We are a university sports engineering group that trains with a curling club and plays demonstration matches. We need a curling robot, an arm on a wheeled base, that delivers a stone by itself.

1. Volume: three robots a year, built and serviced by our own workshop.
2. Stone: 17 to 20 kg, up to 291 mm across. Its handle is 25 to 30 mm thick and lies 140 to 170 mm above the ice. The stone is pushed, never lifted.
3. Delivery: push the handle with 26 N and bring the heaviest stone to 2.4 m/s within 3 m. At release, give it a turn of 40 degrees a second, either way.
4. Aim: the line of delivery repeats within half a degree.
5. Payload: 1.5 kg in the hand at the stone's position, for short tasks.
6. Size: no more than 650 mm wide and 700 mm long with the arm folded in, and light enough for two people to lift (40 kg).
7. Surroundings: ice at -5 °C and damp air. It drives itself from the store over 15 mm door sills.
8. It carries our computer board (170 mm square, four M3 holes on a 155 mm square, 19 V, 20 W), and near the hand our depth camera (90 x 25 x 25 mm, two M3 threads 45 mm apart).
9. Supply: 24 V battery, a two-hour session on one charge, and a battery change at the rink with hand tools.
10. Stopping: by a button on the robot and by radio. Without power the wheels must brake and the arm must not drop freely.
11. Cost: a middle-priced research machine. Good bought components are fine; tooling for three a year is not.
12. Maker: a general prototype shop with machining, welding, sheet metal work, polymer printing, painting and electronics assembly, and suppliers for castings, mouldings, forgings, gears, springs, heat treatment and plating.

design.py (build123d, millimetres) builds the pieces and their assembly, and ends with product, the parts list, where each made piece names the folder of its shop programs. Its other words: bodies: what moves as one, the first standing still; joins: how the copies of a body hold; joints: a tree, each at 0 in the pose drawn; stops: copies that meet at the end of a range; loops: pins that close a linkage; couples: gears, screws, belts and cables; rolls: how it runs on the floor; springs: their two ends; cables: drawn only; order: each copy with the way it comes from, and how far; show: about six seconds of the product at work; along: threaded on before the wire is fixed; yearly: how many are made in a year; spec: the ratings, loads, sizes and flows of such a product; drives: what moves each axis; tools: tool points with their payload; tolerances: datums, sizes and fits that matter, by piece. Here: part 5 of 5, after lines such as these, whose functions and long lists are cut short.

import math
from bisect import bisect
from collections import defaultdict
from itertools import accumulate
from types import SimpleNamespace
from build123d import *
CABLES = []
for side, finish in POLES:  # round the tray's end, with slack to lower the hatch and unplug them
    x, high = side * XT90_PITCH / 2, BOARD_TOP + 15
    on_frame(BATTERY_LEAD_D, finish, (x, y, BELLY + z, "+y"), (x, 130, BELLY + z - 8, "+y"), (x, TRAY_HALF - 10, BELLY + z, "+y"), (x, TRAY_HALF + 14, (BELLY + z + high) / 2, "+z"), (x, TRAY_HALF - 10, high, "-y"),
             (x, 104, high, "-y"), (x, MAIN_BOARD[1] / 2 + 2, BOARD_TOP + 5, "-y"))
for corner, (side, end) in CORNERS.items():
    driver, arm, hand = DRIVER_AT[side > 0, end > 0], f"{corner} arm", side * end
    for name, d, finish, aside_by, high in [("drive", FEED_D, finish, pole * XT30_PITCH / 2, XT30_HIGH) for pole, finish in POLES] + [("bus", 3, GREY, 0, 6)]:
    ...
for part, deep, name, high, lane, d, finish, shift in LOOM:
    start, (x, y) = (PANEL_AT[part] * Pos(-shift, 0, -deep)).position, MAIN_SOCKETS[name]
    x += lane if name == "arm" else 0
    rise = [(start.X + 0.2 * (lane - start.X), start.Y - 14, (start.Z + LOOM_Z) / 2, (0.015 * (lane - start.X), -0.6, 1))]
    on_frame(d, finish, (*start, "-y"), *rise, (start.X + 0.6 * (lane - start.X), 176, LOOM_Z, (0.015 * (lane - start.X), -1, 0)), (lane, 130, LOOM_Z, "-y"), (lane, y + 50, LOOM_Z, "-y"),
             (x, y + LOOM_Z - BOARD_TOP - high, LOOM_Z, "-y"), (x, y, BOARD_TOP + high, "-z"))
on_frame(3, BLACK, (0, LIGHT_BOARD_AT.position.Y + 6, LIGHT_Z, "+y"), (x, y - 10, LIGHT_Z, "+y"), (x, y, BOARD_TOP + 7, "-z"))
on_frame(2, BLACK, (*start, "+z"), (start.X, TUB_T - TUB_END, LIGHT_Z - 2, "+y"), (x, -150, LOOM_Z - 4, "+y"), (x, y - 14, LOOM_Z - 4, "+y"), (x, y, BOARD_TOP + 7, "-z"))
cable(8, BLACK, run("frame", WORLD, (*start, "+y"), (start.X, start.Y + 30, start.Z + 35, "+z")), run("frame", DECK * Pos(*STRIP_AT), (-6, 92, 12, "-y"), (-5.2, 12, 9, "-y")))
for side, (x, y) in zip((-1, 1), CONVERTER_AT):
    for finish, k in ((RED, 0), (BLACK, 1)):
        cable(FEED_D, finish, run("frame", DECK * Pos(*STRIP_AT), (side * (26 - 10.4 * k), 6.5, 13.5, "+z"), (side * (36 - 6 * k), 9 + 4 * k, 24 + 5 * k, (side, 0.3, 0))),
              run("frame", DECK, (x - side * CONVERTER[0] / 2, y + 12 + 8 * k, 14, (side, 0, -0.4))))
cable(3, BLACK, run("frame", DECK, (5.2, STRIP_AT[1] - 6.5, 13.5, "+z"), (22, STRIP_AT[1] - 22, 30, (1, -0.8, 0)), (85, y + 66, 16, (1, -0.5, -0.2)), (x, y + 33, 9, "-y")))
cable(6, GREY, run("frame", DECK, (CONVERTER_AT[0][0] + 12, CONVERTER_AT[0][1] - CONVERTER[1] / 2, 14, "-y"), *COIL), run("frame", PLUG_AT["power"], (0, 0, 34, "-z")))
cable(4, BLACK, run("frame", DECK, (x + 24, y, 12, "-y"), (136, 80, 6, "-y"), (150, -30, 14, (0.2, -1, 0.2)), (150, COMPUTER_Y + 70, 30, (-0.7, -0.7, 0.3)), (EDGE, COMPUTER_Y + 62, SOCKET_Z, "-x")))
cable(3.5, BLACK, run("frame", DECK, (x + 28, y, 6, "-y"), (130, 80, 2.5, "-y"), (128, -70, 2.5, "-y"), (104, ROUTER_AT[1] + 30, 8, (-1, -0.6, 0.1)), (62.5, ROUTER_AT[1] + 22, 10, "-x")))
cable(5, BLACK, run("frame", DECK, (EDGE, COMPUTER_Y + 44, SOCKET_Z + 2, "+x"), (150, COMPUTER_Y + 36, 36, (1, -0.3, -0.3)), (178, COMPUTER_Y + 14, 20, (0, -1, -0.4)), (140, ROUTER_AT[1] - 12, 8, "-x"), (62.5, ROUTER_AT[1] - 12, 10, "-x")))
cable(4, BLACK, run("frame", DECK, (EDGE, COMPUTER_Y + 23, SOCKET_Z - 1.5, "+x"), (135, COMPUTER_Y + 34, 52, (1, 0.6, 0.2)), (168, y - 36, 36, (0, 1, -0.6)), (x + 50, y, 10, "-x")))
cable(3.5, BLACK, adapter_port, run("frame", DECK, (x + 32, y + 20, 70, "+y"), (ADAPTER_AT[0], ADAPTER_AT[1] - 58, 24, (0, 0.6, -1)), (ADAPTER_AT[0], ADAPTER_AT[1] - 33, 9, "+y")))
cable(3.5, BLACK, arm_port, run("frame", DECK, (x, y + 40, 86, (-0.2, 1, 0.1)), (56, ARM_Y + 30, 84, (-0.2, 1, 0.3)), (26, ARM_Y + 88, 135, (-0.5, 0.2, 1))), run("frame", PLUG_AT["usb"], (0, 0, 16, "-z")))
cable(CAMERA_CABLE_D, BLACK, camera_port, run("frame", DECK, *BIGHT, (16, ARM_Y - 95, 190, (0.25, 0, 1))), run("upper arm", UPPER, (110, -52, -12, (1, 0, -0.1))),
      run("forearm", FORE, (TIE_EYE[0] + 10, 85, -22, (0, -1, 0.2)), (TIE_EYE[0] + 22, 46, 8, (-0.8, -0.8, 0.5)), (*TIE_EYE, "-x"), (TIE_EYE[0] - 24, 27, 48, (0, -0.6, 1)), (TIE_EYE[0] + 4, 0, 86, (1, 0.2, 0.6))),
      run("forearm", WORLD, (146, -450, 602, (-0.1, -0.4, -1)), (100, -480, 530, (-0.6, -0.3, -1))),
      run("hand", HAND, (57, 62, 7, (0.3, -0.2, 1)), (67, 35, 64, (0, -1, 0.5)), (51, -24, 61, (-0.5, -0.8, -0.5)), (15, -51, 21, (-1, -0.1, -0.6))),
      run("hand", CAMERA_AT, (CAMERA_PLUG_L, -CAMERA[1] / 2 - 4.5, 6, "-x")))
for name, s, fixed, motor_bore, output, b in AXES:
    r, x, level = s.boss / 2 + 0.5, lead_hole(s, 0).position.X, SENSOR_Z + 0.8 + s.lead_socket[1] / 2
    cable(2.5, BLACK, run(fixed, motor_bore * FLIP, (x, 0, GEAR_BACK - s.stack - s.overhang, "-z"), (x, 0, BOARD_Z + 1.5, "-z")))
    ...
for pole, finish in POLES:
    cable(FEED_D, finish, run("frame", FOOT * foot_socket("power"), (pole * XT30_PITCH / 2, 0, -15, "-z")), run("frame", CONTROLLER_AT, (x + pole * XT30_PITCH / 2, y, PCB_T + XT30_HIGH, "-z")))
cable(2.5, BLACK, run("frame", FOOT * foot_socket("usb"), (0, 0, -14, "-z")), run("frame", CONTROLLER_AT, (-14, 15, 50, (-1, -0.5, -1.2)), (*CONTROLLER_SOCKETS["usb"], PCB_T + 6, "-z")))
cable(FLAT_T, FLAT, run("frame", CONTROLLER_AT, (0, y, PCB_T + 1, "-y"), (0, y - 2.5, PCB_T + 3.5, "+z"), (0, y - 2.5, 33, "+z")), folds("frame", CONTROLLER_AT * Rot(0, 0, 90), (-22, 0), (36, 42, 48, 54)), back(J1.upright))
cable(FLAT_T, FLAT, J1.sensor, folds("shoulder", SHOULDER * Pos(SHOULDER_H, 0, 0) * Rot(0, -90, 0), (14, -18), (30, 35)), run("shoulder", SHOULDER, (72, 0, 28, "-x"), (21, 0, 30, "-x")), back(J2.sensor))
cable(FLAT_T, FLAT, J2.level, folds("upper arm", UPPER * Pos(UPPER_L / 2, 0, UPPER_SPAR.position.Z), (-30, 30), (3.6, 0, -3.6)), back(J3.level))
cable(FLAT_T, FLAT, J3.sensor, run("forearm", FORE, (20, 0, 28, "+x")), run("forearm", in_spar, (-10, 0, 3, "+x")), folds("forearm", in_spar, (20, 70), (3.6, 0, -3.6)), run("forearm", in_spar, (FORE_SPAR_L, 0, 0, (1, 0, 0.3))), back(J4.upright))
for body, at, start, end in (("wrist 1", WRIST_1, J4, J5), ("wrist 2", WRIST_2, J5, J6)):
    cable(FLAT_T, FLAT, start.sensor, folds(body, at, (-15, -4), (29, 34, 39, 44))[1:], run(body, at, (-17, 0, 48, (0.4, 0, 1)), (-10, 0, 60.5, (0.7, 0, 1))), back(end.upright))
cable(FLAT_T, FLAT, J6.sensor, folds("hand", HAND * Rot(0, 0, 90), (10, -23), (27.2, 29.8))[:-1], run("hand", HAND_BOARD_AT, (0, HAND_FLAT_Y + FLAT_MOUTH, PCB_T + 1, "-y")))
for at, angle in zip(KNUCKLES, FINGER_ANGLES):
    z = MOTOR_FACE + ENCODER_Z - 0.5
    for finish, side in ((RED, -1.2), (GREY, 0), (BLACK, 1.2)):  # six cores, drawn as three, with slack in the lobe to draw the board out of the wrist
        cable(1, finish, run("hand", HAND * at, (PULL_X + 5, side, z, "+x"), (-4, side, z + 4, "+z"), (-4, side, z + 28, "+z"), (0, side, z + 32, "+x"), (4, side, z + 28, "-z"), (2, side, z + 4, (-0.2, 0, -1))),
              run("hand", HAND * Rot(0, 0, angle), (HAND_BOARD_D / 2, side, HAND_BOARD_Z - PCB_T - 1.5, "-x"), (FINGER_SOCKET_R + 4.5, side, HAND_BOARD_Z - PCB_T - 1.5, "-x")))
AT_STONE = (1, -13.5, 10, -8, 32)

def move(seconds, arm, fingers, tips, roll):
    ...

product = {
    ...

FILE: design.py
    # Rails: the battery gives 24 V (29.4 when full) through its 80 A fuse and an XT90 plug; all loads at their peaks draw 78 A. Charge socket: on the battery, fused at 3 A.
    # The power switch holds relay K1, which lies ahead of the stop. It feeds logic (5 V and 3.3 V), light bar and voltmeter, fused at 2 A, and the deck, fused at 3 A.
    # The stop button and the radio stop break the RELEASE line. K2 and K3 (wheels) and K4 (arm) then open, and each wheel driver's relays short its motor through 1 ohm, which brakes it.
    # Wheels: 24 V, each fused at 15 A; each hub motor (6.3 A, 15 A peak, by an MR30 plug) and its Hall sensors hang on one wheel driver board.
    # Deck: both feeds go by the deck socket to the terminal strip, and CAN goes on to the adapter. 19 V from one converter for computer, fan and router; 5 V by USB for hub, adapter and camera.
    # Arm: 24 V, 13 A peak, fused at 15 A, from the other converter to the controller board. Flat cables (13 and 5.5 A) and slip rings (12 and 5 A) carry 24 V and RS-485 from one driver board to
    # the next, by way of each torque sensor. Each board drives its motor, and reads the rotor's code disc and the output's magnet. The hand board pulses the three finger motors to 12 V, limits
    # each to 0.6 A and reads their encoders. The arm has no brakes: without power the controller's relay shorts its rail, and it sinks slowly against its motors.
    # A cable with several cores is drawn as one strand, and its plugs on the boards aren't drawn
    "cables": CABLES,
    "show": [move(1.1, (-20, 20, -10, 25, -20, 0), -20, 0, 0), move(1.6, (*AT_STONE, -36), -20, 0, 0), move(1.1, (*AT_STONE, -36), 6, 36, 0),
             move(1.3, (*AT_STONE, -16), 6, 36, 500), move(1.1, (*AT_STONE, -16), -20, 0, 600), move(0.9, (0, 0, 0, 0, 0, 0), 0, 0, 600)],
    "spec": {"grams": 33000, "volts": 24, "size": [586, None, None],
             "loads": [{"on": "Palm-1", "newtons": 26, "way": [0, 1, 0]}]},
}
